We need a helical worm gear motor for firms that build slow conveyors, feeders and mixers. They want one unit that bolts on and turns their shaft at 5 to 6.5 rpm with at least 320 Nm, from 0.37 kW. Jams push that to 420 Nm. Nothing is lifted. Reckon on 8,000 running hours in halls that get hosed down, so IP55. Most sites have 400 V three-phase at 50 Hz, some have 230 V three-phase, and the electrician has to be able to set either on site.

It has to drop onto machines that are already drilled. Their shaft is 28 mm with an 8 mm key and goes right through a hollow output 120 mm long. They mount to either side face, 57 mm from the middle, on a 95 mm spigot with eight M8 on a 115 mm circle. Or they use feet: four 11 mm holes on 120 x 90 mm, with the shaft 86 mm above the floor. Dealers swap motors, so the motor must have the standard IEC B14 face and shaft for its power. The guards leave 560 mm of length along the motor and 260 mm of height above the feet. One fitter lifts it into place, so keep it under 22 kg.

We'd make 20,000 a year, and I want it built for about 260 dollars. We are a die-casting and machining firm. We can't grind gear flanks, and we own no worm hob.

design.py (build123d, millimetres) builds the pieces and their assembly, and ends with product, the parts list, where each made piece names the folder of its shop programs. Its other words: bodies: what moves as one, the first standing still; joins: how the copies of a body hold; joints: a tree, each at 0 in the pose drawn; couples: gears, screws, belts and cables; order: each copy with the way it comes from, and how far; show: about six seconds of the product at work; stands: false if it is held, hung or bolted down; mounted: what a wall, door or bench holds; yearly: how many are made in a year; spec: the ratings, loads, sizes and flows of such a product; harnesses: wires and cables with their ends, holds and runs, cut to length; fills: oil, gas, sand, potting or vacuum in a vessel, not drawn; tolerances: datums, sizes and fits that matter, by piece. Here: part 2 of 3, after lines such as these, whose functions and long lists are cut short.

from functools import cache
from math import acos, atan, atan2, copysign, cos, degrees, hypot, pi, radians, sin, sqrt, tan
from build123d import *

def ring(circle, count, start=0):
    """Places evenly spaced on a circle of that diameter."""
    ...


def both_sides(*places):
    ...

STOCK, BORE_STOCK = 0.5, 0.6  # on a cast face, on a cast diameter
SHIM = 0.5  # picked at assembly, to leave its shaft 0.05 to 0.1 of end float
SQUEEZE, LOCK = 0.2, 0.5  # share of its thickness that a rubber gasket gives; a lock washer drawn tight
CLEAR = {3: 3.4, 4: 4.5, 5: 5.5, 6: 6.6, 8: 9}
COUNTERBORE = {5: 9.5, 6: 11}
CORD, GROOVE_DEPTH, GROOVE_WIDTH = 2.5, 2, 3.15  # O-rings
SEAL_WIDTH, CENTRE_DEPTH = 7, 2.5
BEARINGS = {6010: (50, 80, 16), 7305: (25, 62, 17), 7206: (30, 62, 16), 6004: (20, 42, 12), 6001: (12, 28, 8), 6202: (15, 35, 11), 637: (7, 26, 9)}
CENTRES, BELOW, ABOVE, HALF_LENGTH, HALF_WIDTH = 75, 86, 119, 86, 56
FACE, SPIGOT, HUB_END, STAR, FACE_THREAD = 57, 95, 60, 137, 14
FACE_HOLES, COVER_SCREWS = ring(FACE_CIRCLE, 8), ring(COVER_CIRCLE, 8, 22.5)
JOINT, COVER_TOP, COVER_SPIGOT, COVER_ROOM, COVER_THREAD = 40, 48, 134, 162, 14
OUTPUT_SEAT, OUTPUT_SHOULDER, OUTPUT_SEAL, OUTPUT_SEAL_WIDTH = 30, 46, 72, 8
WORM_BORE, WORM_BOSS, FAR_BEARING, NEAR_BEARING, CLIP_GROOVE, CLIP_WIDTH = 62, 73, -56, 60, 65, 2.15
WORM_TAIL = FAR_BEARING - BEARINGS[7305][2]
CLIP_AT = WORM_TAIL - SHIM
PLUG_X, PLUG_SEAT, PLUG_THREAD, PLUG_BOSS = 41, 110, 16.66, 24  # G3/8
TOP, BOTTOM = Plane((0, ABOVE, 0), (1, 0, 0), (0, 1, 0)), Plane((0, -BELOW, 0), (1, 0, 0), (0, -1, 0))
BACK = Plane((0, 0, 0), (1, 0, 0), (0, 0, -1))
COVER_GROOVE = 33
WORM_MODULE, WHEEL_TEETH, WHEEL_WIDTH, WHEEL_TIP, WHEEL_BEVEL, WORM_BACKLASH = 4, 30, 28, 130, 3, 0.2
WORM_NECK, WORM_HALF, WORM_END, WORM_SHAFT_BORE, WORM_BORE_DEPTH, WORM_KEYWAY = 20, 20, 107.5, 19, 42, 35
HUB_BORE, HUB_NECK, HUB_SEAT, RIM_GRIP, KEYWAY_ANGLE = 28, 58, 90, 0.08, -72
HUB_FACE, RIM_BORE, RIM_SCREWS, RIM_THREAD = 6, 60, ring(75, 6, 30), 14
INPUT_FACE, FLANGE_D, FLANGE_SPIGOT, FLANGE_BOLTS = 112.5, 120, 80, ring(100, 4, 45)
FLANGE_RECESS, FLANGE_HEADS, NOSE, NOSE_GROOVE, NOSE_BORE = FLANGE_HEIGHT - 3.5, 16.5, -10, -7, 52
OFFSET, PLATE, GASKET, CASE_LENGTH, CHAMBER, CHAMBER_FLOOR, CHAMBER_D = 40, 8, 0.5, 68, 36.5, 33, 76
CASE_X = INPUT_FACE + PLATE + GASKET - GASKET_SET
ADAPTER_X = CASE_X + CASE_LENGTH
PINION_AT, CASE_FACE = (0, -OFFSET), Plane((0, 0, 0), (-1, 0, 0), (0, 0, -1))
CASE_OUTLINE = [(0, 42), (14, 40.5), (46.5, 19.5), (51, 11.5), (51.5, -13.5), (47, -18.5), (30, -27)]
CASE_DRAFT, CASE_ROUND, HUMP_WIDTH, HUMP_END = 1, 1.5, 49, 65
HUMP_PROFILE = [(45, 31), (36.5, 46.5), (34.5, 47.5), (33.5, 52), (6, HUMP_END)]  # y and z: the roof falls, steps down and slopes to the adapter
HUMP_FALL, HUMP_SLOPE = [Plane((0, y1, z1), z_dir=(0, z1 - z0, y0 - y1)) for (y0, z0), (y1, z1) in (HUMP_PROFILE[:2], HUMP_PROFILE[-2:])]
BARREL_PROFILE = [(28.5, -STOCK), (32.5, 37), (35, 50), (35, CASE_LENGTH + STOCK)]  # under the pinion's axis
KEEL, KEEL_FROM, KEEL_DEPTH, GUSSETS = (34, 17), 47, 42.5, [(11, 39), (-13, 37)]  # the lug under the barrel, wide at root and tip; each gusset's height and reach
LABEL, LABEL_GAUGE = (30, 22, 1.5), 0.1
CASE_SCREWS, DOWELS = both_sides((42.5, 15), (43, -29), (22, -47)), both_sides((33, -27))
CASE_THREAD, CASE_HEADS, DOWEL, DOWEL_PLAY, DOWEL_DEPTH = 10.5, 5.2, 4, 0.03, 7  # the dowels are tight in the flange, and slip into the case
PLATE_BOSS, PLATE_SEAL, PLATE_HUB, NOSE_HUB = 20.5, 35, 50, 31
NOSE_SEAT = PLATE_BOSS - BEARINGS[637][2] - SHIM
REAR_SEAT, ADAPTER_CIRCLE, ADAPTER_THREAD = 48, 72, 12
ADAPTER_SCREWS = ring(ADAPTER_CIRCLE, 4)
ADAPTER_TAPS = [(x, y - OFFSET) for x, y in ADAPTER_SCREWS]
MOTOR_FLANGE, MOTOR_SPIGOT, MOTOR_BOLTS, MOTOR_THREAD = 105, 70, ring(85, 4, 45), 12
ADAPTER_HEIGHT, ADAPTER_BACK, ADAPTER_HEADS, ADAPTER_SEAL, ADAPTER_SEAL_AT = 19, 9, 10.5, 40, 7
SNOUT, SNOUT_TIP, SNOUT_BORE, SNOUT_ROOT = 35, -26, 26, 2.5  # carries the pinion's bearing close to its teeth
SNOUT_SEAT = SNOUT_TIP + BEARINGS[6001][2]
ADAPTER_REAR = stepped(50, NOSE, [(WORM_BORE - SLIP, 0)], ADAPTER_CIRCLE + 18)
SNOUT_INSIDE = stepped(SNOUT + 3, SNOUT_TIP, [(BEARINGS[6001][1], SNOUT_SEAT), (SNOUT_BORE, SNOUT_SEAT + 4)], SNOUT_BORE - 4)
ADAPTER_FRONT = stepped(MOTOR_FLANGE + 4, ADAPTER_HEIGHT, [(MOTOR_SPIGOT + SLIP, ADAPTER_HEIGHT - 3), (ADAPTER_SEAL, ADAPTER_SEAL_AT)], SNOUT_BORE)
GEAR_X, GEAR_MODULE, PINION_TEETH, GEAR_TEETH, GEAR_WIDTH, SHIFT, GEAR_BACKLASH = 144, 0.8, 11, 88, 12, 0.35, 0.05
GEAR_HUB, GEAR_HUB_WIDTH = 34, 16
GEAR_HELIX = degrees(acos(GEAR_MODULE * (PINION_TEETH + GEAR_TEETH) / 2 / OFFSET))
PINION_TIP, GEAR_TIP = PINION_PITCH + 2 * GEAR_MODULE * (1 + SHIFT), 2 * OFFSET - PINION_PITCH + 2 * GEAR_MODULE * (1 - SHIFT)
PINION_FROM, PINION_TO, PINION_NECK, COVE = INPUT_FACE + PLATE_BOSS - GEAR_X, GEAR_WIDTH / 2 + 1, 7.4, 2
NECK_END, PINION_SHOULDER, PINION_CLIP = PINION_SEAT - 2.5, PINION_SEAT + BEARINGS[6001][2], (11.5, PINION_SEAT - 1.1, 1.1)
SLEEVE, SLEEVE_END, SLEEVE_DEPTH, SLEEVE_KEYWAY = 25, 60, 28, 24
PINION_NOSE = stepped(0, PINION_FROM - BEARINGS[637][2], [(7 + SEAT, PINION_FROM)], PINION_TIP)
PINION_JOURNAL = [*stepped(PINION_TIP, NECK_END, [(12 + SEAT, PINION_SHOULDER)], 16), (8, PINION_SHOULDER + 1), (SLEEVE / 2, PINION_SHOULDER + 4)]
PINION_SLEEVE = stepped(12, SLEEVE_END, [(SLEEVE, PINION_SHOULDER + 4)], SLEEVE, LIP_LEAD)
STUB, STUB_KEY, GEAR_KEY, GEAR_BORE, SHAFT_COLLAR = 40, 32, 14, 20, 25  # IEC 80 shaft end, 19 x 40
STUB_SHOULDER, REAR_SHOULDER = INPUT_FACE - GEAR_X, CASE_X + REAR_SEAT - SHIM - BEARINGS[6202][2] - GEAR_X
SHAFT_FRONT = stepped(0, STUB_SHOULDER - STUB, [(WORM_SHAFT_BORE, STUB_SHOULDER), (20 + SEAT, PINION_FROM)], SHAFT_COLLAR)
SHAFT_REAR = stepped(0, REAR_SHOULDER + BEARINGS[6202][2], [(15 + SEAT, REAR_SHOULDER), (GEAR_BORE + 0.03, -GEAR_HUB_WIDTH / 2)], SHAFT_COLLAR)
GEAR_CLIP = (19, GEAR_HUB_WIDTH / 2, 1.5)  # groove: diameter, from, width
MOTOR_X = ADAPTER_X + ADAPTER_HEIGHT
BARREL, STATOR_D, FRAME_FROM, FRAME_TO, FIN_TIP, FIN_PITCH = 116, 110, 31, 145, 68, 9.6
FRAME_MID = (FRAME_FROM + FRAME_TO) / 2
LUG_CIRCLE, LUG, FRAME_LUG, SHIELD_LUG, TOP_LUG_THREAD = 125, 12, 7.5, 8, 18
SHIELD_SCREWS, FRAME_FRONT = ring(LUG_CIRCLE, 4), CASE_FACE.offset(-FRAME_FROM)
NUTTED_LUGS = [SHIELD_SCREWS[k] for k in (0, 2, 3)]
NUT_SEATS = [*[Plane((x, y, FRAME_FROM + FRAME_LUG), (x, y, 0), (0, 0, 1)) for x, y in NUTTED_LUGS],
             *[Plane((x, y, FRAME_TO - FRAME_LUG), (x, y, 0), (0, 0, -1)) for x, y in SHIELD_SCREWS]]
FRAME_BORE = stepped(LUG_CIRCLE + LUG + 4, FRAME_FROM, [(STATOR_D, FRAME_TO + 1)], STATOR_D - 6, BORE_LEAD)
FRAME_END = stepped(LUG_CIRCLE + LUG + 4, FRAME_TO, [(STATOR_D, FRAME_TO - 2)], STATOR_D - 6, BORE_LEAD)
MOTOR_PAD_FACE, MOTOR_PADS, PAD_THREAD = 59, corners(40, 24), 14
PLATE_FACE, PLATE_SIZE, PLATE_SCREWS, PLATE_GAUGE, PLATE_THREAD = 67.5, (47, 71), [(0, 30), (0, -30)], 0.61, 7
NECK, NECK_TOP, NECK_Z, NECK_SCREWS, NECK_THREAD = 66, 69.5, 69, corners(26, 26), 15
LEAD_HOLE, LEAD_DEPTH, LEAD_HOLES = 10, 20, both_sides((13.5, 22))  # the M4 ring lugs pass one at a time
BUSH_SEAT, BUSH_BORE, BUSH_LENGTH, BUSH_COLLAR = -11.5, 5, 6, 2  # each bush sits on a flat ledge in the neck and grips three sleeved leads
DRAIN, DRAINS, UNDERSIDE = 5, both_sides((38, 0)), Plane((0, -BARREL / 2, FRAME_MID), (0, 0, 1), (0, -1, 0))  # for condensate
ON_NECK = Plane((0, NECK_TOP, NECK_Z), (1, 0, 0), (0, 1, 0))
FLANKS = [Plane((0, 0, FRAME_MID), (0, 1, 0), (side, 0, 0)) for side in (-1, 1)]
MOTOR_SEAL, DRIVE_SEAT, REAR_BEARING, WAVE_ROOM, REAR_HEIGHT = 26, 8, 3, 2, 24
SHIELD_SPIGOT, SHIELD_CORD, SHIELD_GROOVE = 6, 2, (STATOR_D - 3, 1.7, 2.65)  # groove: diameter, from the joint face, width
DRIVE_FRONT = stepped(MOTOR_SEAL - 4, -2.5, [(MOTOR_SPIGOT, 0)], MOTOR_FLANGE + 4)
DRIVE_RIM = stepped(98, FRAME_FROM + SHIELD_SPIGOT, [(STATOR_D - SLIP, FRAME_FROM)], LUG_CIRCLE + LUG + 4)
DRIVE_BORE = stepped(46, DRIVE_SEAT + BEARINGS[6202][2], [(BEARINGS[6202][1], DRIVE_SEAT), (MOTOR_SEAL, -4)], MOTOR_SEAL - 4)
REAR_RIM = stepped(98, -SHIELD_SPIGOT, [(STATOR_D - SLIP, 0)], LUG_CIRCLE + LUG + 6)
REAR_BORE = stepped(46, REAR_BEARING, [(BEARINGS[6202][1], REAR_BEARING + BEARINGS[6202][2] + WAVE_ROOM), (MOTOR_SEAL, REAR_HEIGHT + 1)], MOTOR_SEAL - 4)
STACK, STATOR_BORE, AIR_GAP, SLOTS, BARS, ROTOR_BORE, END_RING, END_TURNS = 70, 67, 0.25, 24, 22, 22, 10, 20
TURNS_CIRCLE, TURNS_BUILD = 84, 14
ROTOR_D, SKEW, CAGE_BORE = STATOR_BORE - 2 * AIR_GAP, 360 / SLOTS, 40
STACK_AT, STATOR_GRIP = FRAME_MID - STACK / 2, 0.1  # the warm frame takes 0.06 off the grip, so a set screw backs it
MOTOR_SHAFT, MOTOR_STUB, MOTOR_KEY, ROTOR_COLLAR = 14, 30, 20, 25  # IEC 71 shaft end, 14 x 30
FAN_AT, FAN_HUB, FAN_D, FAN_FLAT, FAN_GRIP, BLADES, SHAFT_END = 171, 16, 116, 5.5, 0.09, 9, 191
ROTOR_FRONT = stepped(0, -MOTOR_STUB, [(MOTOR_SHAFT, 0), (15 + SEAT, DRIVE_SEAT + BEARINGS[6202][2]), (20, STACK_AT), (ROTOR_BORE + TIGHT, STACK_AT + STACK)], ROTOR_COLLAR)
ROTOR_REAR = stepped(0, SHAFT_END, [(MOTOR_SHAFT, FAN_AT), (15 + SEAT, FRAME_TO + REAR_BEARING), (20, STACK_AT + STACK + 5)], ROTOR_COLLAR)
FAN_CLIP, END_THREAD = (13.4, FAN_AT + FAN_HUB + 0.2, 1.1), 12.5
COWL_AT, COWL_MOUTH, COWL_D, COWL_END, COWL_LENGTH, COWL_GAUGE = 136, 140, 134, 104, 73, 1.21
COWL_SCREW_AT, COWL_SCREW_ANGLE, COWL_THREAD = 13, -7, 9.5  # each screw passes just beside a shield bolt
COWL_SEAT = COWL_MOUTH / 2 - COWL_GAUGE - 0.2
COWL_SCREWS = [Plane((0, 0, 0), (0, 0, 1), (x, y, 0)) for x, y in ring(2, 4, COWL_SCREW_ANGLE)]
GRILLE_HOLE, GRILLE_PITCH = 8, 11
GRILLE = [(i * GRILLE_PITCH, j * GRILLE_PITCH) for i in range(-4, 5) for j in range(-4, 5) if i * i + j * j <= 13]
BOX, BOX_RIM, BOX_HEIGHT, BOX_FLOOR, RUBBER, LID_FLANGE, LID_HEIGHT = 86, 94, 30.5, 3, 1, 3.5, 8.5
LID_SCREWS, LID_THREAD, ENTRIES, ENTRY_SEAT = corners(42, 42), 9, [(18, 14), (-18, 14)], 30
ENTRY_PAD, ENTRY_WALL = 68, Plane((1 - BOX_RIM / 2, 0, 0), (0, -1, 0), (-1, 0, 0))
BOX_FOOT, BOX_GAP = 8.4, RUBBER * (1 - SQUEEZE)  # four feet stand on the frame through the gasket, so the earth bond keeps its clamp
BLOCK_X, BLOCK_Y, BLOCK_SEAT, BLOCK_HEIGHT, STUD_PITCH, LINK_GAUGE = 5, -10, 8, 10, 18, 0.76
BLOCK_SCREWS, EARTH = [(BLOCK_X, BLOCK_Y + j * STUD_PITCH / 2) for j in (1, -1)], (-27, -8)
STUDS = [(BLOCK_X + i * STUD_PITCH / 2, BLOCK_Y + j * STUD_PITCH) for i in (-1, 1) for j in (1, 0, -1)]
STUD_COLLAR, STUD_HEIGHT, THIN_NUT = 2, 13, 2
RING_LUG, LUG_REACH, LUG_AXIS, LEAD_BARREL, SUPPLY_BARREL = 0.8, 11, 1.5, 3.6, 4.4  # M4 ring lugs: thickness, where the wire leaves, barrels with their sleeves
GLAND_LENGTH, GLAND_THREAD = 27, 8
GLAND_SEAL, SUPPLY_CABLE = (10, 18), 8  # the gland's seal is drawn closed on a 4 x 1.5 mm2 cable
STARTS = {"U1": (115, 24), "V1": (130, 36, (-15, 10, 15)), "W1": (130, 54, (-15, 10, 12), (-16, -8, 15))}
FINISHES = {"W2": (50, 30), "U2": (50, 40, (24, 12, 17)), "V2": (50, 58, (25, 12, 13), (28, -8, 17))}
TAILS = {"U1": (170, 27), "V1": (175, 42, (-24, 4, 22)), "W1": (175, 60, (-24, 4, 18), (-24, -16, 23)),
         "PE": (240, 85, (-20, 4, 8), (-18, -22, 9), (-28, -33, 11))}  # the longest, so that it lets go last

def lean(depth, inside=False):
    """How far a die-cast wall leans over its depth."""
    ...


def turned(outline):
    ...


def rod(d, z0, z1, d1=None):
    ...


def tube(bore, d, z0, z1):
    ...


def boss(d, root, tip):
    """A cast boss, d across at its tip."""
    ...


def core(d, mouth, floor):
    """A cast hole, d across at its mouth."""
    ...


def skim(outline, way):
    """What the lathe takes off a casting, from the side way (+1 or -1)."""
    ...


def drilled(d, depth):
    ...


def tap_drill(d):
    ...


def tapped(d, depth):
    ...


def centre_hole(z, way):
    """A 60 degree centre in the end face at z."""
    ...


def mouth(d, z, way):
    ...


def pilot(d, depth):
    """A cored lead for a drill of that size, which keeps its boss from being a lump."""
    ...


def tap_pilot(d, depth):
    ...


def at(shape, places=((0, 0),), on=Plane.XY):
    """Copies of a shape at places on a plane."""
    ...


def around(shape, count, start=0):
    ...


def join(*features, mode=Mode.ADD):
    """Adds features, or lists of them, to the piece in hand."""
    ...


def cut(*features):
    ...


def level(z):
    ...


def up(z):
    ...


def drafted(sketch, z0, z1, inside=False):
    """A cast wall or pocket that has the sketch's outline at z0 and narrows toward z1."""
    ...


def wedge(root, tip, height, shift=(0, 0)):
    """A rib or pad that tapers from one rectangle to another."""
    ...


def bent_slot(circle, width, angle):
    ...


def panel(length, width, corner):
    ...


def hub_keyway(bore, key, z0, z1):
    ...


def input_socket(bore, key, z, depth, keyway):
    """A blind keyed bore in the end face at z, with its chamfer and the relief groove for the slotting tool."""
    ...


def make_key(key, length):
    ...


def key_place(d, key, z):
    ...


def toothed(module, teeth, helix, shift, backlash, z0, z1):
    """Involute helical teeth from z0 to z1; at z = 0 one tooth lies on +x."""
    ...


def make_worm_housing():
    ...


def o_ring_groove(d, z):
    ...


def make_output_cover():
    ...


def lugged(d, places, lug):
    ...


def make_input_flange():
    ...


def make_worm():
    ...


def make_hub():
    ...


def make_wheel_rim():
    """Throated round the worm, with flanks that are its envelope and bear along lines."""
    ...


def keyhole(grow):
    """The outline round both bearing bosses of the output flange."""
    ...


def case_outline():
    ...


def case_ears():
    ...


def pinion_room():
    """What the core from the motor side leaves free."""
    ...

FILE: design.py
def wheel_room():
    """What the core from the output side leaves free."""
    with BuildSketch() as chamber:
        Circle(CHAMBER_D / 2)
        Polygon(*both_sides((46.5, 9))[::-1], (47.5, -12), (42, -17), (29, -22.5), (-29, -22.5), (-42, -17), (-47.5, -12), align=None)
        fillet(chamber.vertices(), 2)
    with BuildSketch() as attic:  # between the rear bearing's boss and the roof
        Polygon((21, 16), (21, 30), (12, 34.5), (-12, 34.5), (-21, 30), (-21, 16), align=None)
        fillet(attic.vertices(), 2.5)
    with BuildSketch() as brow:  # behind that bearing, with two oil ways past it
        Polygon((21, 4.5), (21, 11.5), (9, 11.5), (5, 14.5), (-5, 14.5), (-9, 11.5), (-21, 11.5), (-21, 4.5), align=None)
        fillet(brow.vertices(), 2.5)
    pockets = [drafted(attic, CHAMBER_FLOOR, HUMP_END, True) - boss(43, HUMP_END, CHAMBER_FLOOR), drafted(brow, CHAMBER_FLOOR, HUMP_END, True)]
    with BuildPart() as part:
        join(drafted(chamber, -STOCK, CHAMBER_FLOOR, True), drafted(keyhole(1), -STOCK, 5, True),
             [pocket.split(HUMP_SLOPE.offset(-3.5), Keep.BOTTOM).split(HUMP_FALL.offset(-4.5), Keep.BOTTOM) for pocket in pockets],
             core(BEARINGS[6202][1] - BORE_STOCK, CHAMBER_FLOOR, REAR_SEAT - STOCK), core(31, REAR_SEAT - STOCK, REAR_SEAT + 3))
    return part.part


def rounded_off(shape, radius):
    """A cast form with the edges of its top face rounded."""
    return shape.fillet(radius, shape.edges().group_by(Axis.Z)[-1])


def case_shell():
    """The faceted wall round the wheel, which runs on over the rear bearing as a hump."""
    with BuildPart() as part:
        extrude(up(-STOCK) * case_outline().sketch, CASE_LENGTH, taper=CASE_DRAFT)
        with BuildSketch(Plane.YZ):
            Polygon((-OFFSET, -STOCK), (HUMP_PROFILE[0][0], -STOCK), *HUMP_PROFILE, (-OFFSET, HUMP_END), align=None)
        extrude(amount=FLANGE_D, both=True, mode=Mode.INTERSECT)
        cut(at(wedge((40, FLANGE_D), (41.4, FLANGE_D), 40), both_sides((HUMP_WIDTH / 2 + 20, 0)), level(CHAMBER)))
        fillet([edge for edge in part.edges() if edge.center().Z > 0 and edge.center().Y > CASE_OUTLINE[-1][1] + 2], CASE_ROUND)
    return part.part


def gusset(side, y, reach):
    rib = wedge((reach - 20, 4), (2, 3), 10.5, (side * (11 - reach / 2), 0))
    rib = rib.fillet(1, rib.edges().filter_by(lambda edge: edge.length > 12 and edge.center().Z > 0))
    return Pos(side * (reach / 2 + 10), y, CHAMBER - 0.5) * rib


def keel():
    """The lug under the barrel, for the adapter's lowest screw."""
    length = CASE_LENGTH + STOCK - KEEL_FROM
    lug = wedge((KEEL[0], length), (KEEL[1], length - 3), KEEL_DEPTH - 29, (0, 1.5))
    lug = lug.fillet(3, [edge for edge in lug.edges() if edge.center().Z > 0 and edge.center().Y < length / 2 - 1])
    return Plane.XZ.offset(OFFSET + 29).location * Pos(0, KEEL_FROM + length / 2) * lug


@cache
def gear_case_casting():
    end = CASE_LENGTH + STOCK
    grow = 2 * lean(end + STOCK)
    with BuildSketch() as saddle:  # the barrel's upper half, blended into the ribs that take the adapter's screws
        add(lugged(ADAPTER_CIRCLE + grow, ADAPTER_SCREWS[:3], 12 + grow).sketch)
        split(bisect_by=Plane.XZ, keep=Keep.BOTTOM)
        SlotCenterToCenter(ADAPTER_CIRCLE, 12 + grow)
    with BuildPart() as part:
        join(case_shell(), rounded_off(drafted(case_ears(), -STOCK, 10), 2), at(rounded_off(drafted(panel(106.6, 10.5, 2.5), -STOCK, CHAMBER - 0.5), CASE_ROUND), [(0, -7.5)]))
        join(at(turned([(0, -STOCK), *BARREL_PROFILE, (0, end)]), [PINION_AT]), keel(), at(drafted(saddle, -STOCK, end), [PINION_AT]))
        cut(at(core(17, end, CHAMBER + 0.5), [(x, y - OFFSET) for x, y in MOTOR_BOLTS[:2]]))  # flutes for the motor bolts
        join([gusset(side, *place) for side in (1, -1) for place in GUSSETS])
        cut(pinion_room(), wheel_room())
        cut(at(drafted(panel(11, 7.5, 2.5), end, REAR_SEAT + 6.5, True), both_sides((13.5, -2))), at(core(7, CHAMBER + 3, 16), CASE_SCREWS[:2]),
            at(core(8, -STOCK, 50), ADAPTER_TAPS[::2]), at(pilot(4, 14), both_sides((7.5, -75)), level(CASE_LENGTH)),
            at(tap_pilot(5, ADAPTER_THREAD), ADAPTER_TAPS, level(CASE_LENGTH)), at(pilot(DOWEL - 0.2, DOWEL_DEPTH), DOWELS, CASE_FACE),
            at(tap_pilot(5, CASE_THREAD), CASE_SCREWS[:2] + CASE_SCREWS[4:], CASE_FACE), at(pilot(tap_drill(5), 8), CASE_SCREWS[2:4] + both_sides((38, -23.5)), CASE_FACE))
    return part.part


def make_gear_case():
    with BuildPart() as part:
        add(gear_case_casting())
        cut(rod(200, -1, 0), rod(BEARINGS[6202][1], CHAMBER_FLOOR - 1, REAR_SEAT), at(tapped(5, CASE_THREAD), CASE_SCREWS, CASE_FACE),
            at(drilled(DOWEL - 0.2, DOWEL_DEPTH + 1) + rod(DOWEL + DOWEL_PLAY, 0, -DOWEL_DEPTH), DOWELS, CASE_FACE),
            rod(200, CASE_LENGTH, CASE_LENGTH + 1), at(rod(WORM_BORE, CASE_LENGTH + NOSE - 1, CASE_LENGTH) + mouth(WORM_BORE, CASE_LENGTH, 1), [PINION_AT]),
            at(tapped(5, ADAPTER_THREAD), ADAPTER_TAPS, level(CASE_LENGTH)))
    return part.part


def make_case_gasket():
    """Laid with sealing compound. Hard fibre does not creep: the joint carries the motor and sets the end float of both shafts."""
    with BuildPart() as part:
        with BuildSketch():
            Circle(FLANGE_D / 2 - 0.5)
            add(case_outline().sketch + case_ears().sketch + Pos(*PINION_AT) * Circle(BARREL_PROFILE[0][0], mode=Mode.PRIVATE), mode=Mode.INTERSECT)
            Circle(CHAMBER_D / 2 - 0.5, mode=Mode.SUBTRACT)
            add(keyhole(1).sketch, mode=Mode.SUBTRACT)
            for d, places in ((5.3, CASE_SCREWS), (DOWEL, DOWELS), (CLEAR[6], FLANGE_BOLTS)):
                with Locations(*places):
                    Circle(d / 2, mode=Mode.SUBTRACT)
        extrude(amount=GASKET)
    return part.part


def label_place():
    """On the sloping wall that faces up and to the front."""
    (x0, y0), (x1, y1) = CASE_OUTLINE[1:3]
    wall = Plane((-(x0 + x1) / 2, (y0 + y1) / 2, -STOCK), (0, 0, 1), (y1 - y0, x1 - x0, 0))
    return wall.location * Rot(0, CASE_DRAFT, 0) * Pos(17.5, -2.5)


def make_label():
    return extrude(panel(*LABEL).sketch, LABEL_GAUGE)


def adapter_slots():
    return around(Pos(MOTOR_FLANGE / 2, 0, ADAPTER_HEIGHT + STOCK) * wedge((12, 15), (11, 14), -6.5), 2, -22)


@cache
def motor_adapter_casting():
    top = ADAPTER_HEIGHT + STOCK
    with BuildPart() as part:
        join(boss(MOTOR_FLANGE - 0.6, top, ADAPTER_BACK), BACK.location * drafted(lugged(70, ADAPTER_SCREWS, 13), -ADAPTER_BACK, STOCK),
             boss(WORM_BORE + BORE_STOCK, 0, NOSE - STOCK))
        cut(core(52, NOSE - STOCK, SNOUT_ROOT))
        join(boss(SNOUT, SNOUT_ROOT, SNOUT_TIP - STOCK))
        cut(core(MOTOR_SPIGOT - BORE_STOCK, top, top - 3), core(BEARINGS[6001][1] - BORE_STOCK, SNOUT_TIP - STOCK, SNOUT_SEAT - STOCK),
            core(SNOUT_BORE + 4, ADAPTER_SEAL_AT + STOCK, SNOUT_SEAT + 3), core(SNOUT_BORE - BORE_STOCK, SNOUT_SEAT + 3, SNOUT_SEAT - STOCK),
            core(ADAPTER_SEAL - BORE_STOCK, top - 3, ADAPTER_SEAL_AT + STOCK), turned([(24.5, top - 3), (25.2, 5.5), (29, 5.5), (29.7, top - 3)]),
            around(drafted(bent_slot(88, 8, 64), top, top - 5.5, True), 4), at(pilot(CLEAR[6], 8), MOTOR_BOLTS, level(ADAPTER_HEIGHT)),
            at(core(COUNTERBORE[5] - BORE_STOCK, top, ADAPTER_HEADS + STOCK), ADAPTER_SCREWS), at(pilot(CLEAR[5], ADAPTER_HEADS - 1.5), ADAPTER_SCREWS, level(ADAPTER_HEADS)),
            adapter_slots())
    return part.part


def make_motor_adapter():
    with BuildPart() as part:
        add(motor_adapter_casting())
        cut(skim(ADAPTER_REAR, -1), skim(SNOUT_INSIDE, -1), skim(ADAPTER_FRONT, 1), o_ring_groove(WORM_BORE, NOSE_GROOVE),
            at(rod(CLEAR[6], ADAPTER_BACK - 1, ADAPTER_HEIGHT), MOTOR_BOLTS),
            at(rod(CLEAR[5], -1, ADAPTER_HEIGHT) + rod(COUNTERBORE[5], ADAPTER_HEADS, ADAPTER_HEIGHT), ADAPTER_SCREWS))
    return part.part


def clip_groove(d, z, width):
    return tube(d, d + 4, z, z + width)


def make_pinion():
    with BuildPart() as part:
        add(turned(PINION_NOSE + PINION_JOURNAL + PINION_SLEEVE[::-1] + [(0, SLEEVE_END)]))
        cut(tube(PINION_NECK, 2 * PINION_TIP, PINION_FROM, NECK_END - COVE))
        add(toothed(GEAR_MODULE, PINION_TEETH, GEAR_HELIX, SHIFT, GEAR_BACKLASH, PINION_FROM, PINION_TO + COVE))
        with BuildSketch(Plane.XZ), Locations((PINION_NECK / 2, PINION_TO)):  # run-out for the hob, with a cove at each end
            RectangleRounded(PINION_TIP, NECK_END - PINION_TO, COVE, align=Align.MIN)
        revolve(axis=Axis.Z, mode=Mode.SUBTRACT)
        cut(input_socket(MOTOR_SHAFT, 5, SLEEVE_END, SLEEVE_DEPTH, SLEEVE_KEYWAY),  # takes the IEC 71 shaft
            clip_groove(*PINION_CLIP), centre_hole(PINION_NOSE[0][1], -1))
    return part.part


def make_helical_wheel():
    with BuildPart() as part:
        add(toothed(GEAR_MODULE, GEAR_TEETH, -GEAR_HELIX, -SHIFT, GEAR_BACKLASH, -GEAR_WIDTH / 2, GEAR_WIDTH / 2))
        add(rod(GEAR_HUB, -GEAR_HUB_WIDTH / 2, GEAR_HUB_WIDTH / 2))
        cut(rod(GEAR_BORE, -GEAR_HUB_WIDTH, GEAR_HUB_WIDTH), hub_keyway(GEAR_BORE, 6, -GEAR_HUB_WIDTH, GEAR_HUB_WIDTH))
    return part.part


GEAR_KEY_AT = key_place(GEAR_BORE, 6, 0)
STUB_KEY_AT, MOTOR_KEY_AT = key_place(WORM_SHAFT_BORE, 6, STUB_SHOULDER - STUB / 2 - 1), key_place(MOTOR_SHAFT, 5, -MOTOR_STUB / 2 - 1)


def make_wheel_shaft():
    with BuildPart() as part:
        add(turned(SHAFT_FRONT + SHAFT_REAR[::-1]))
        cut(clip_groove(*GEAR_CLIP), STUB_KEY_AT * make_key(6, STUB_KEY), GEAR_KEY_AT * make_key(6, GEAR_KEY))
    return part.part


# ---- Motor

def fin(offset, length=FRAME_TO - FRAME_FROM - 6):
    """One cooling fin that points along +x at that height and falls at both ends."""
    root, tip = sqrt((BARREL / 2 - 1) ** 2 - (abs(offset) + 2) ** 2), sqrt(FIN_TIP ** 2 - (abs(offset) + 1) ** 2)
    with BuildPart() as part:
        join(wedge((2 + 2 * lean(tip - root, True), length), (2, length - 3), tip - root))
        crest = part.faces().sort_by(Axis.Z)[-1]
        chamfer(crest.edges().filter_by(Axis.X), 14, 3.5, reference=crest)
    return Plane.YZ.offset(root).location * Pos(offset, FRAME_MID) * part.part


def lug(z0, z1):
    """A bolt lug on +x."""
    with BuildSketch() as outline:
        with Locations((LUG_CIRCLE / 2, 0)):
            Circle(LUG / 2)
        Polygon((LUG_CIRCLE / 2, LUG / 2), (BARREL / 2 - 2.5, LUG / 2 + 0.6), (BARREL / 2 - 2.5, -LUG / 2 - 0.6), (LUG_CIRCLE / 2, -LUG / 2), align=None)
    return drafted(outline, z0, z1)


@cache
def frame_casting():
    start, end = FRAME_FROM - STOCK, FRAME_TO + STOCK
    barrel = rod(BARREL, start, end)
    with BuildSketch() as hollow:
        Rectangle(NECK - 7, NECK - 7)
        with Locations(*NECK_SCREWS):
            Rectangle(9, 9, mode=Mode.SUBTRACT)
        with Locations((0, NECK / 2)):
            Rectangle(11, 34, mode=Mode.SUBTRACT)
        fillet(hollow.vertices(), 2)
    ledge = Pos(0, LEAD_HOLES[0][1], BUSH_SEAT) * wedge((43, 15), (44, 16), -6)  # for the lead bushes
    seats = [seat.location * Plane.YZ.offset(BARREL / 2 - 1.5 - LUG_CIRCLE / 2).location for seat in NUT_SEATS]
    with BuildPart() as part:
        join(barrel, *[around(fin(k * FIN_PITCH), 4) for k in (-4, -3, -2, -1, 1, 2, 3, 4)], Rot(0, 0, -90) * fin(0, 58),
             around(lug(start, FRAME_FROM + FRAME_LUG), 4), around(lug(end, FRAME_TO - FRAME_LUG), 4))
        join(*[at(wedge((13.5, 20), (12, 18.5), 24), MOTOR_PADS, flank.offset(MOTOR_PAD_FACE - 24)) for flank in FLANKS],  # spare foot pads
             at(boss(8, BARREL / 2 - 1, PLATE_FACE), PLATE_SCREWS, FLANKS[0]), at(drafted(panel(NECK + 2, NECK + 2, 5), -26, STOCK), on=ON_NECK),
             at(wedge((2, 68), (1.5, 67), 3), both_sides((2 * FIN_PITCH, 0)), FLANKS[0].offset(PLATE_FACE - 3)),  # rails under the rating plate
             [seat * wedge((LUG + 0.6, 10), (LUG - 0.2, 9), 7) for seat in seats])
        cut([seat * Pos(0, 3, 1.2) * wedge((8.1, 6), (8.5, 6), 7) for seat in seats])  # the cheeks keep each nut from turning
        cut(ON_NECK.location * (drafted(hollow, STOCK, -24, True) - boss(10, -13, STOCK) - ledge + pilot(tap_drill(5), 10)) - barrel,
            core(STATOR_D - BORE_STOCK, start, FRAME_MID), core(STATOR_D - BORE_STOCK, end, FRAME_MID),
            *[at(tap_pilot(6, PAD_THREAD), MOTOR_PADS, flank.offset(MOTOR_PAD_FACE)) for flank in FLANKS],
            at(tap_pilot(5, NECK_THREAD), NECK_SCREWS, ON_NECK), at(tap_pilot(5, TOP_LUG_THREAD), [SHIELD_SCREWS[1]], FRAME_FRONT))
    return part.part


def make_frame():
    with BuildPart() as part:
        add(frame_casting())
        cut(skim(FRAME_BORE, -1), skim(FRAME_END, 1), at(rod(2 * NECK, 0, 1), on=ON_NECK), at(tapped(5, NECK_THREAD), NECK_SCREWS, ON_NECK),
            at(rod(LEAD_HOLE, 0, -LEAD_DEPTH), LEAD_HOLES, ON_NECK), at(rod(5, 0, -NECK_THREAD), on=ON_NECK),  # for the leads and the stator's set screw
            *[at(tapped(6, PAD_THREAD), MOTOR_PADS, flank.offset(MOTOR_PAD_FACE)) for flank in FLANKS],
            at(tapped(3, PLATE_THREAD), PLATE_SCREWS, FLANKS[0].offset(PLATE_FACE)),
            at(rod(CLEAR[5], FRAME_TO - FRAME_LUG - 1, FRAME_TO), SHIELD_SCREWS), at(rod(CLEAR[5], 0, -FRAME_LUG - 1), NUTTED_LUGS, FRAME_FRONT),
            at(tapped(5, TOP_LUG_THREAD), [SHIELD_SCREWS[1]], FRAME_FRONT), at(rod(DRAIN, 1, -5), DRAINS, UNDERSIDE))
    return part.part


@cache
def drive_shield_casting():
    rim, end, seat = FRAME_FROM + STOCK, FRAME_FROM + SHIELD_SPIGOT + STOCK, DRIVE_SEAT + BEARINGS[6202][2] + STOCK
    step = FRAME_FROM - SHIELD_LUG
    with BuildPart() as hollow:
        add(turned([(0, end), (0, seat), (20.5, seat), (21.3, 1.5), (31, 1.5), (33, 4), (48.5, 4), (51, step), (51.7, end)]))
        cut(at(boss(12, 0, 17.5), MOTOR_BOLTS), around(Pos(36, 0) * wedge((40, 4), (40, 2.6), 15), 4, 45),
            around(Pos(49, 0) * wedge((8, 8), (8, 6.5), 17), 4, 45))
    with BuildPart() as part:
        join(turned([(0, -STOCK), (MOTOR_FLANGE / 2, -STOCK), (56.5, step), (BARREL / 2 - 0.4, step), (BARREL / 2, rim), (0, rim)]),
             boss(STATOR_D + BORE_STOCK, rim, end), boss(MOTOR_SPIGOT + BORE_STOCK, 0, -2.5 - STOCK), around(lug(rim, step), 4))
        cut(hollow.part, core(BEARINGS[6202][1] - BORE_STOCK, seat, DRIVE_SEAT + STOCK), core(MOTOR_SEAL - BORE_STOCK, -2.5 - STOCK, DRIVE_SEAT + STOCK),
            at(tap_pilot(6, MOTOR_THREAD), MOTOR_BOLTS, BACK))
    return part.part


def make_drive_shield():
    with BuildPart() as part:
        add(drive_shield_casting())
        cut(skim(DRIVE_FRONT, -1), at(tapped(6, MOTOR_THREAD), MOTOR_BOLTS, BACK),  # IEC 71 B14 face
            skim(DRIVE_RIM, 1), skim(DRIVE_BORE, 1), mouth(MOTOR_SEAL, DRIVE_FRONT[0][1], -1), up(FRAME_FROM) * clip_groove(*SHIELD_GROOVE),
            at(rod(CLEAR[5], FRAME_FROM - SHIELD_LUG - 1, FRAME_FROM), SHIELD_SCREWS))
    return part.part


@cache
def rear_shield_casting():
    start, seat, floor = -SHIELD_SPIGOT - STOCK, REAR_BEARING - STOCK, REAR_BEARING + BEARINGS[6202][2] + WAVE_ROOM - STOCK
    cowl_lug = Pos(COWL_SEAT - 7, 0) * drafted(panel(14, 9, 1), -STOCK, SHIELD_LUG - 0.2)
    with BuildPart() as part:
        join(turned([(0, -STOCK), (BARREL / 2, -STOCK), (BARREL / 2 - 0.5, SHIELD_LUG), (49, 19), (20, 20), (17, REAR_HEIGHT), (0, REAR_HEIGHT)]),
             boss(STATOR_D + BORE_STOCK, 0, start), around(lug(-STOCK, SHIELD_LUG), 4), around(cowl_lug, 4, COWL_SCREW_ANGLE))
        cut(turned([(0, start), (51.7, start), (51.2, SHIELD_LUG), (46.5, 15.5), (22, 16.5), (21.2, seat), (0, seat)]),
            core(BEARINGS[6202][1] - BORE_STOCK, seat, floor), core(MOTOR_SEAL - BORE_STOCK, REAR_HEIGHT, floor), mouth(MOTOR_SEAL, REAR_HEIGHT, 1))
    return part.part

def make_rear_shield():
    with BuildPart() as part:
        add(rear_shield_casting())
        cut(skim(REAR_RIM, -1), skim(REAR_BORE, -1), at(clip_groove(*SHIELD_GROOVE), on=BACK), at(rod(CLEAR[5], -1, SHIELD_LUG + 1), SHIELD_SCREWS),
            *[at(tapped(4, COWL_THREAD), [(COWL_AT + COWL_SCREW_AT - FRAME_TO, 0)], way.offset(COWL_SEAT)) for way in COWL_SCREWS])
    return part.part


def stator_slot():
    with BuildSketch() as slot:
        Polygon((34.5, -2.3), (46.5, -3.9), (46.5, 3.9), (34.5, 2.3), align=None)
        fillet(slot.vertices().group_by(Axis.X)[-1], 3)
    return slot.sketch


def make_stator_core():
    with BuildPart() as part:
        with BuildSketch():
            Circle((STATOR_D + STATOR_GRIP) / 2)
            Circle(STATOR_BORE / 2, mode=Mode.SUBTRACT)
            cut(around(stator_slot(), SLOTS))
            with PolarLocations(STATOR_BORE / 2, SLOTS):
                Rectangle(6, 2.2, mode=Mode.SUBTRACT)
        extrude(amount=STACK)
    return part.part


def make_winding():
    with BuildPart() as part:  # with its slot liners, wedges and lacing as one body
        with BuildSketch(Plane.XZ), Locations((TURNS_CIRCLE / 2, -END_TURNS / 2 - 1), (TURNS_CIRCLE / 2, STACK + END_TURNS / 2 + 1)):
            RectangleRounded(TURNS_BUILD, END_TURNS - 2, 4)
        revolve(axis=Axis.Z)
        join(around(extrude(up(-7) * stator_slot(), STACK + 14, mode=Mode.PRIVATE), SLOTS))
    return part.part


@cache
def rotor_bars():
    """Pear-shaped bars between parallel teeth, skewed by one stator slot."""
    with BuildSketch() as bar:
        with BuildLine():
            outer = CenterArc((30.2, 0), 2.2, -98, 196)
            inner = CenterArc((23.4, 0), 1.3, 98, 164)
            Line(outer @ 1, inner @ 0)
            Line(inner @ 1, outer @ 0)
        make_face()
    return around(Solid.extrude_linear_with_rotation(bar.face(), (0, 0, 0), (0, 0, STACK), SKEW), BARS)


@cache
def rotor_stack(d):
    with BuildPart() as part:
        add(tube(ROTOR_BORE, d, 0, STACK))
        cut(rotor_bars())
    return part.part


def make_rotor_core():
    return rotor_stack(ROTOR_D)


def end_rings():
    """Deep enough to be drilled for balance."""
    end = turned([(CAGE_BORE / 2, 0), (32.7, 0), (32, END_RING), (CAGE_BORE / 2 + 0.7, END_RING)])
    return [level(STACK).location * end, BACK.location * end]


def make_cage():
    with BuildPart() as part:
        join(rotor_bars(), end_rings())
    return part.part


def make_rotor_shaft():
    with BuildPart() as part:
        add(turned(ROTOR_FRONT + ROTOR_REAR[::-1]))
        cut(at(tapped(5, END_THREAD), on=BACK.offset(MOTOR_STUB)), MOTOR_KEY_AT * make_key(5, MOTOR_KEY), clip_groove(*FAN_CLIP), centre_hole(SHAFT_END, 1),
            Pos(FAN_FLAT, -10, FAN_AT) * Solid.make_box(5, 20, SHAFT_END - FAN_AT))  # the flat drives the fan
    return part.part


def make_fan():
    with BuildPart() as part:
        join(rod(FAN_D, 0, 2.2), rod(20, 0, FAN_HUB, 19), around(Pos(FAN_D / 4 + 3, 0, 2.2) * wedge((FAN_D / 2 - 10, 2.2), (FAN_D / 2 - 11, 1.6), 18), BLADES))
        cut(rod(30, FAN_HUB, 21, 70))
        fillet([edge for edge in part.edges() if abs(edge.center().Z - 2.2) < 0.01 and edge.length < 2 * FAN_D], 1.1)  # roots of blades and hub
        with BuildSketch(level(FAN_HUB / 2)):  # a push fit, drafted from the middle to both ends
            Circle((MOTOR_SHAFT - FAN_GRIP) / 2)
            split(bisect_by=Plane.YZ.offset(FAN_FLAT - FAN_GRIP / 2), keep=Keep.BOTTOM)
        extrude(amount=FAN_HUB / 2, both=True, taper=-0.55, mode=Mode.SUBTRACT)
    return part.part


def cowl_form(inset, mouth=0):
    """The cowl as a solid, smaller all round by inset."""
    band, body, top = COWL_MOUTH / 2, COWL_D / 2, COWL_LENGTH
    with BuildPart() as part:
        with BuildSketch(Plane.XZ) as half:
            Polygon((-5, mouth - 5), (band, mouth - 5), (band, 18), (body, 25), (body, top - 13), (COWL_END / 2, top), (-5, top), align=None)
            fillet([v for v in half.vertices() if v.X > 0 and v.Y > 0], 8)
            if inset:
                offset(amount=-inset, kind=Kind.INTERSECTION)
            with Locations((0, mouth)):
                Rectangle(band, top - mouth, align=Align.MIN, mode=Mode.INTERSECT)
        revolve(axis=Axis.Z)
    return part.part


def make_cowl():
    with BuildPart() as part:
        add(cowl_form(0))
        cut(cowl_form(COWL_GAUGE), *[at(rod(CLEAR[4], -2, 2), [(COWL_SCREW_AT, 0)], way.offset(COWL_SEAT)) for way in COWL_SCREWS])
        cut(at(extrude(panel(GRILLE_HOLE, GRILLE_HOLE, 1).sketch, -2, mode=Mode.PRIVATE), GRILLE, level(COWL_LENGTH)))
    return part.part


def box_mouth():
    with BuildSketch() as mouth:
        Rectangle(BOX - 5, BOX - 5)
        chamfer(mouth.vertices(), 7)
        fillet(mouth.vertices(), 3)
    return mouth


def lead_window():
    with BuildSketch() as window, Locations((0, LEAD_HOLES[0][1])):
        RectangleRounded(38, 13, 4)
    return window


@cache
def terminal_box_casting():
    with BuildPart() as hollow:
        add(drafted(box_mouth(), BOX_HEIGHT, BOX_FLOOR, True))
        cut(at(wedge((8, 64), (6, 62), BOX_HEIGHT - 4), [(1 - BOX / 2, 0)]), at(boss(9, 0, BLOCK_SEAT), BLOCK_SCREWS + [EARTH]))
    with BuildPart() as part:
        add(drafted(panel(BOX + 1.5, BOX + 1.5, 7), BOX_HEIGHT, 0, True))
        fillet(part.edges().group_by(Axis.Z)[0], 1)
        join(drafted(panel(BOX_RIM, BOX_RIM, 5), BOX_HEIGHT, BOX_HEIGHT - 3.5), at(boss(8.6, BOX_HEIGHT - 1, BOX_HEIGHT - 12), LID_SCREWS),
             at(boss(BOX_FOOT, 0, -BOX_GAP), NECK_SCREWS),
             at(drafted(panel(12, ENTRY_PAD, 1), BOX_HEIGHT - 3.5, 0), [(6.2 - BOX_RIM / 2, 0)]))  # brings the entries out to the rim, so a gland's hexagon turns clear
        cut(hollow.part, drafted(lead_window(), BOX_FLOOR, 0))
    return part.part


def make_terminal_box():
    with BuildPart() as part:
        add(terminal_box_casting())
        cut(at(rod(CLEAR[5], -1, BOX_FLOOR + 1), NECK_SCREWS), at(rod(4, 0, BLOCK_SEAT), BLOCK_SCREWS + [EARTH]), at(tapped(4, LID_THREAD), LID_SCREWS, level(BOX_HEIGHT)),
            at(rod(ENTRY_SEAT, 0, 5) + rod(20, -9, 0), ENTRIES, ENTRY_WALL))  # M20 x 1.5
    return part.part


@cache
def lid_casting():
    with BuildPart() as part:
        add(drafted(panel(BOX_RIM, BOX_RIM, 5), 0, LID_FLANGE))
        with BuildSketch(level(LID_FLANGE)) as crown:
            Rectangle(BOX_RIM - 3, BOX_RIM - 3)
            chamfer(crown.vertices(), 14)
            fillet(crown.vertices(), 9)
        extrude(amount=LID_HEIGHT - LID_FLANGE, taper=45)
        fillet(part.edges().group_by(Axis.Z)[-1], 2)
        with BuildSketch() as hollow:
            Rectangle(BOX - 5, BOX - 5)
            chamfer(hollow.vertices(), 12)
            fillet(hollow.vertices(), 6)
        extrude(amount=LID_HEIGHT - 2.5, taper=20, mode=Mode.SUBTRACT)
    return part.part


def make_lid():
    with BuildPart() as part:
        add(lid_casting())
        cut(at(rod(CLEAR[4], 0, LID_FLANGE), LID_SCREWS))
    return part.part


def flat(outline, thickness, d, holes, window=None):
    with BuildPart() as part:
        with BuildSketch():
            RectangleRounded(*outline)
            if window:
                cut(window.sketch)
            with Locations(*holes):
                Circle(d / 2, mode=Mode.SUBTRACT)
        extrude(amount=thickness)
    return part.part


def make_lid_gasket():
    return flat((BOX_RIM + 0.4, BOX_RIM + 0.4, 5.2), RUBBER, 4.3, LID_SCREWS, box_mouth())


def make_box_gasket():
    return flat((NECK + 1.4, NECK + 1.4, 4), RUBBER, BOX_FOOT + 0.6, NECK_SCREWS, lead_window())


def make_rating_plate():
    return flat((*PLATE_SIZE, 2.5), PLATE_GAUGE, CLEAR[3], PLATE_SCREWS)


def make_link():
    return flat((STUD_PITCH + 9, 9, 4), LINK_GAUGE, 4.3, both_sides((STUD_PITCH / 2, 0)))


# ---- Bought parts

@cache
def make_bearing(number):
    """Inner and outer ring; the balls that hold one to the other are drawn as part of the outer"""
    d, outside, w = BEARINGS[number]
    a, b = d / 2 + 0.16 * (outside - d), outside / 2 - 0.16 * (outside - d)
    return tube(d, 2 * a, 0, w), turned([(a + 0.05, 0.3), (b, 0.3), (b, 0), (outside / 2, 0), (outside / 2, w), (b, w), (b, w - 0.3), (a + 0.05, w - 0.3)])


@cache
def make_angular_bearing(number):
    """Inner and outer ring, which bear on each other through the balls; the outer one's thrust face is at z = 0."""
    d, outside, w = BEARINGS[number]
    a, b = d / 2 + 0.16 * (outside - d), outside / 2 - 0.16 * (outside - d)
    return (turned([(d / 2, 0), (a - 2, 0), (a - 2, w / 2), (a, w / 2), (a, w), (d / 2, w)]),
            turned([(a - 1.95, 0.3), (b, 0.3), (b, 0), (outside / 2, 0), (outside / 2, w), (b, w), (b, w - 0.3), (a + 0.05, w - 0.3), (a + 0.05, w / 2 - 0.05), (a - 1.95, w / 2 - 0.05)]))


def make_seal(shaft, d, w=SEAL_WIDTH):
    """Lip seal to DIN 3760, its closed face at z = w."""
    r, lip = d / 2, shaft / 2
    return turned([(r, 0), (r, w), (lip + 2.5, w), (lip + 0.4, w - 1.2), (lip + 0.4, 2.5), (lip - 0.2, 1.8), (lip + 0.8, 0.8), (lip + 2, 0.8), (lip + 2, w - 2), (r - 1.5, w - 2), (r - 1.5, 0)])


def make_output_seal():
    return make_seal(50, OUTPUT_SEAL, OUTPUT_SEAL_WIDTH) - at(rod(1.5, -0.4, 0), ring(OUTPUT_SEAL - 8, 12), level(OUTPUT_SEAL_WIDTH))


def make_end_cap():
    return turned([(0, SEAL_WIDTH), (WORM_BORE / 2, SEAL_WIDTH), (WORM_BORE / 2, 0), (WORM_BORE / 2 - 2, 0), (WORM_BORE / 2 - 2, SEAL_WIDTH - 2), (0, SEAL_WIDTH - 2)])


def make_o_ring(bore, cord=CORD):
    return Solid.make_torus((bore + cord) / 2, cord / 2)


def make_circlip(bore, d, thickness):
    with BuildPart() as part:
        add(tube(bore, d, 0, thickness))
        cut(Pos(0, -1) * Solid.make_box(d, 2, thickness))
    return part.part


def make_wave_washer():
    rise = WAVE_ROOM + 0.3 - 0.4  # 3 high when free, which outlasts the lengths' scatter; drawn nearly as fitted
    with BuildPart() as part:
        with BuildSketch(Plane.XZ):
            with BuildLine():
                for z in (0, 0.4):
                    Spline(*[(x, z + rise * (1 + cos(pi * x / 16)) / 2) for x in range(-20, 21, 4)])
                for x in (-20, 20):
                    Line(*[(x, z + rise * (1 + cos(pi * x / 16)) / 2) for z in (0, 0.4)])
            make_face()
        extrude(amount=20, both=True)
        add(tube(29, 34.6, -1, 4), mode=Mode.INTERSECT)
    return part.part


def hexagon(flats, z0, z1):
    with BuildPart() as part:
        with BuildSketch(level(z0)):
            RegularPolygon(flats / 2, 6, major_radius=False)
        extrude(amount=z1 - z0)
        r, c = flats / 2, flats / 12
        add(turned([(0, z0), (r, z0), (r + 2 * c, z0 + 1.2 * c), (r + 2 * c, z1 - 1.2 * c), (r, z1), (0, z1)]), mode=Mode.INTERSECT)
    return part.part


def shank(d, length):
    return turned([(0, 0), (d / 2, 0), (d / 2, 0.1 * d - length), (0.4 * d, -length), (0, -length)])


def socket(flats, top, depth):
    with BuildPart() as part:
        with BuildSketch(level(top)):
            RegularPolygon(flats / 2, 6, major_radius=False)
        extrude(amount=-depth)
    return part.part


@cache
def make_cap_screw(d, length):
    head, key = {5: (8.5, 4), 6: (10, 5), 8: (13, 6)}[d]
    with BuildPart() as part:
        add([shank(d, length), turned([(0, 0), (head / 2, 0), (head / 2, 0.9 * d), (0.45 * head, d), (0, d)])])
        cut(socket(key, d, 0.55 * d))
    return part.part


@cache
def make_pan_screw(d, length):
    head, height = {3: (5.6, 2.4), 4: (8, 3.1), 5: (9.5, 3.7)}[d]
    with BuildPart() as part:
        add([shank(d, length), rod(head, 0, height)])
        fillet(part.edges().sort_by(Axis.Z)[-1], 0.55 * height)
        add([Pos(0, 0, height) * Rot(0, 0, a) * wedge((d, 0.22 * d), (0.3 * d, 0.2 * d), -0.6 * height) for a in (0, 90)], mode=Mode.SUBTRACT)
    return part.part


def make_hex_bolt(length):
    return hexagon(10, 0, 4) + shank(6, length)


@cache
def make_nut(d):
    flats, height = {4: (7, 3.2), 5: (8, 4.7), 6: (10, 5.2)}[d]
    return hexagon(flats, 0, height) - rod(d, 0, height)


def make_filler_plug():
    return rod(22, 0, 3.5) + shank(PLUG_THREAD, 11) - socket(8, 3.5, 7)


def make_gland():
    with BuildPart() as part:
        add(rod(23, 5, GLAND_LENGTH))
        fillet(part.edges().sort_by(Axis.Z)[-1], 4.5)
        add([rod(20, -GLAND_THREAD, 0), hexagon(24, 0, 5), hexagon(24, 8, 19)])
        cut(rod(11, -GLAND_THREAD, GLAND_LENGTH))
        add(tube(SUPPLY_CABLE, 12, *GLAND_SEAL))
    return part.part


def make_blanking_plug():
    with BuildPart() as part:
        add(rod(25, 0, 4))
        fillet(part.edges().sort_by(Axis.Z)[-1], 1)
        add(rod(20, -7, 0))
        with Locations((0, 0, 4)):
            Box(14, 2, 4, rotation=(0, 0, 60), mode=Mode.SUBTRACT)
    return part.part


def make_lead_bush():
    with BuildPart() as part:  # its slit is pressed shut
        add([tube(BUSH_BORE, LEAD_HOLE + 0.4, -BUSH_LENGTH, 0), tube(BUSH_BORE, 13, 0, BUSH_COLLAR)])
        fillet(part.edges().group_by(Axis.Z)[0].sort_by(SortBy.RADIUS)[0], 2)
    return part.part


def make_drain_plug():
    return rod(DRAIN + 0.4, -4, 0) + rod(7.5, 0, 1.5)


def make_terminal_block():
    with BuildPart() as part:
        with BuildSketch(), Locations((BLOCK_X, BLOCK_Y)):
            RectangleRounded(32, 50, 3)
        extrude(amount=BLOCK_HEIGHT)
        cut(at(rod(CLEAR[4], 0, BLOCK_HEIGHT) + rod(8.5, 5, BLOCK_HEIGHT), BLOCK_SCREWS), at(rod(4, 4, BLOCK_HEIGHT), STUDS))
    return part.part


def make_terminal_stud():
    return rod(4, 4 - BLOCK_HEIGHT, STUD_HEIGHT) + hexagon(7, 0, STUD_COLLAR)


def make_ring_lug(barrel):
    with BuildPart() as part:  # the crimped barrel and its shrink sleeve as one body
        with BuildSketch():
            Circle(4)
            Rectangle(LUG_REACH, 3, align=(Align.MIN, Align.CENTER))
            Circle(4.3 / 2, mode=Mode.SUBTRACT)
        extrude(amount=RING_LUG)
        with BuildSketch(Plane.YZ.offset(LUG_REACH)), Locations((0, LUG_AXIS)):
            Circle(barrel / 2)
        extrude(amount=-5)
    return part.part


def make_lug_nut():
    return hexagon(7, 0, THIN_NUT) - rod(4, 0, THIN_NUT)


def along(x, z, spin=0):
    """A place on an axis of the input train, with z toward the fan."""
    return Plane((x, 0, z), (0, 1, 0), (1, 0, 0)).location * Rot(0, 0, spin)


WORM_Z, MOTOR_Z = BELOW + CENTRES, BELOW + CENTRES - OFFSET
WORM_SPIN = -90 + WHEEL_TEETH * ((KEYWAY_ANGLE - 90) % (360 / WHEEL_TEETH))
PINION_SPIN = 90 + 180 / PINION_TEETH - GEAR_TEETH / PINION_TEETH * ((WORM_SPIN + 90) % (360 / GEAR_TEETH))
FLIP = Rot(180, 0, 0)
box = Plane((0, 0, BELOW), (1, 0, 0), (0, -1, 0)).location
wheel, worm, gear = box * Rot(0, 0, KEYWAY_ANGLE), along(0, WORM_Z, WORM_SPIN), along(GEAR_X, WORM_Z, WORM_SPIN)
tunnel, flange, plate, case = (along(x, WORM_Z) for x in (0, HALF_LENGTH, INPUT_FACE, CASE_X))
adapter, motor, rear = (along(x, MOTOR_Z) for x in (ADAPTER_X, MOTOR_X, MOTOR_X + FRAME_TO))
pinion, rotor = along(GEAR_X, MOTOR_Z, PINION_SPIN), along(MOTOR_X, MOTOR_Z, PINION_SPIN)
terminals = motor * ON_NECK.offset(BOX_GAP).location
lid = terminals * up(BOX_HEIGHT + RUBBER * (1 - SQUEEZE))
gland = terminals * ENTRY_WALL.location * Pos(*ENTRIES[1])
STUD_SEAT, WASHER, WASHER_M6 = BLOCK_SEAT + BLOCK_HEIGHT + STUD_COLLAR, 0.8, 1.6
# Each winding lug has a washer and a nut of its own, so it stays tight when the links or the supply above it are changed
LINK_SEAT, EARTH_SEAT = STUD_SEAT + RING_LUG + WASHER + THIN_NUT, BLOCK_SEAT + LOCK
# Wired in star for 400 V; the three links stand across the rows for delta at 230 V. Fuse and overload relay belong to the driven machine
STUD_TOPS = [(*stud, LINK_SEAT + (RING_LUG + WASHER if n < 3 else 3 * WASHER)) for n, stud in enumerate(STUDS)]
EARTH_TOP = (*EARTH, EARTH_SEAT + RING_LUG + WASHER)
lead_lugs = [terminals * Pos(*stud, STUD_SEAT) * Rot(0, 0, way[0]) for stud, way in zip(STUDS, (STARTS | FINISHES).values())]
supply_lugs = [terminals * Pos(*seat) * Rot(0, 0, way[0]) for seat, way in zip([*[(*stud, LINK_SEAT) for stud in STUDS[:3]], (*EARTH, EARTH_SEAT)], TAILS.values())]


if __name__ == "__main__":
    spring4, spring6, serrated4 = tube(4.3, 9, 0, LOCK), tube(6.4, 12, 0, LOCK), tube(4.3, 8, 0, LOCK)
    washer4, nose_ring, motor_seal = tube(4.3, 9, 0, WASHER), make_o_ring(WORM_BORE - 2 * GROOVE_DEPTH), make_seal(15, MOTOR_SEAL)
    output_seats, output_seal = [box * side * up(OUTPUT_SEAT) for side in (Location(), FLIP)], make_output_seal()
    far_seat, near_seat = tunnel * up(WORM_TAIL), tunnel * up(NEAR_BEARING + BEARINGS[7206][2]) * FLIP
    front_seat, nose_seat = plate * up(PLATE_BOSS - BEARINGS[6004][2]), plate * Pos(*PINION_AT, NOSE_SEAT + SHIM)
    rear_seat, sleeve_seat = case * up(REAR_SEAT - SHIM - BEARINGS[6202][2]), adapter * up(SNOUT_TIP)
    motor_seats = [motor * up(DRIVE_SEAT), rear * up(REAR_BEARING)]
    cowl_seats = [motor * up(COWL_AT + COWL_SCREW_AT) * way.offset(COWL_MOUTH / 2).location for way in COWL_SCREWS]
    filler, rating = box * TOP.location * Pos(PLUG_X, 0, PLUG_SEAT - ABOVE), motor * FLANKS[0].offset(PLATE_FACE).location
    link, groove = make_link(), (GROOVE_WIDTH / 2)
    assembly = Compound(children=[
        box * make_worm_housing(),  # Worm housing
        box * make_output_cover(),  # Output cover
        *at(make_cap_screw(8, 20), COVER_SCREWS, box * up(COVER_TOP)),  # Cover screw
        box * up(COVER_GROOVE + groove) * make_o_ring(COVER_SPIGOT - 2 * GROOVE_DEPTH),  # Cover O-ring
        wheel * make_hub(),  # Hub
        wheel * make_wheel_rim(),  # Wheel rim
        *at(make_cap_screw(8, 20), RIM_SCREWS, wheel * up(WHEEL_WIDTH / 2)),  # Rim screw
        *[seat * make_bearing(6010)[0] for seat in output_seats],  # Output bearing inner
        *[seat * make_bearing(6010)[1] for seat in output_seats],  # Output bearing outer
        *[seat * tube(50.1, 62, -SHIM, 0) for seat in output_seats],  # Output shim
        *[box * side * up(HUB_END - 1 - OUTPUT_SEAL_WIDTH) * output_seal for side in (Location(), FLIP)],  # Output seal
        worm * make_worm(),  # Worm
        far_seat * make_angular_bearing(7305)[0],  # Far bearing inner
        far_seat * make_angular_bearing(7305)[1],  # Far bearing outer
        near_seat * make_angular_bearing(7206)[0],  # Near bearing inner
        near_seat * make_angular_bearing(7206)[1],  # Near bearing outer
        tunnel * up(CLIP_AT) * tube(50, 61.9, 0, SHIM),  # Worm shim
        tunnel * up(CLIP_AT) * FLIP * make_circlip(54, CLIP_GROOVE, 2),  # Worm circlip
        tunnel * up(SEAL_WIDTH + 0.5 - HALF_LENGTH) * FLIP * make_end_cap(),  # End cap
        filler * tube(17, 21, 0, 1.5),  # Plug washer
        filler * up(1.5) * make_filler_plug(),  # Filler plug
        flange * make_input_flange(),  # Input flange
        *[base * up(NOSE_GROOVE + groove) * nose_ring for base in (flange, adapter)],  # Flange O-ring
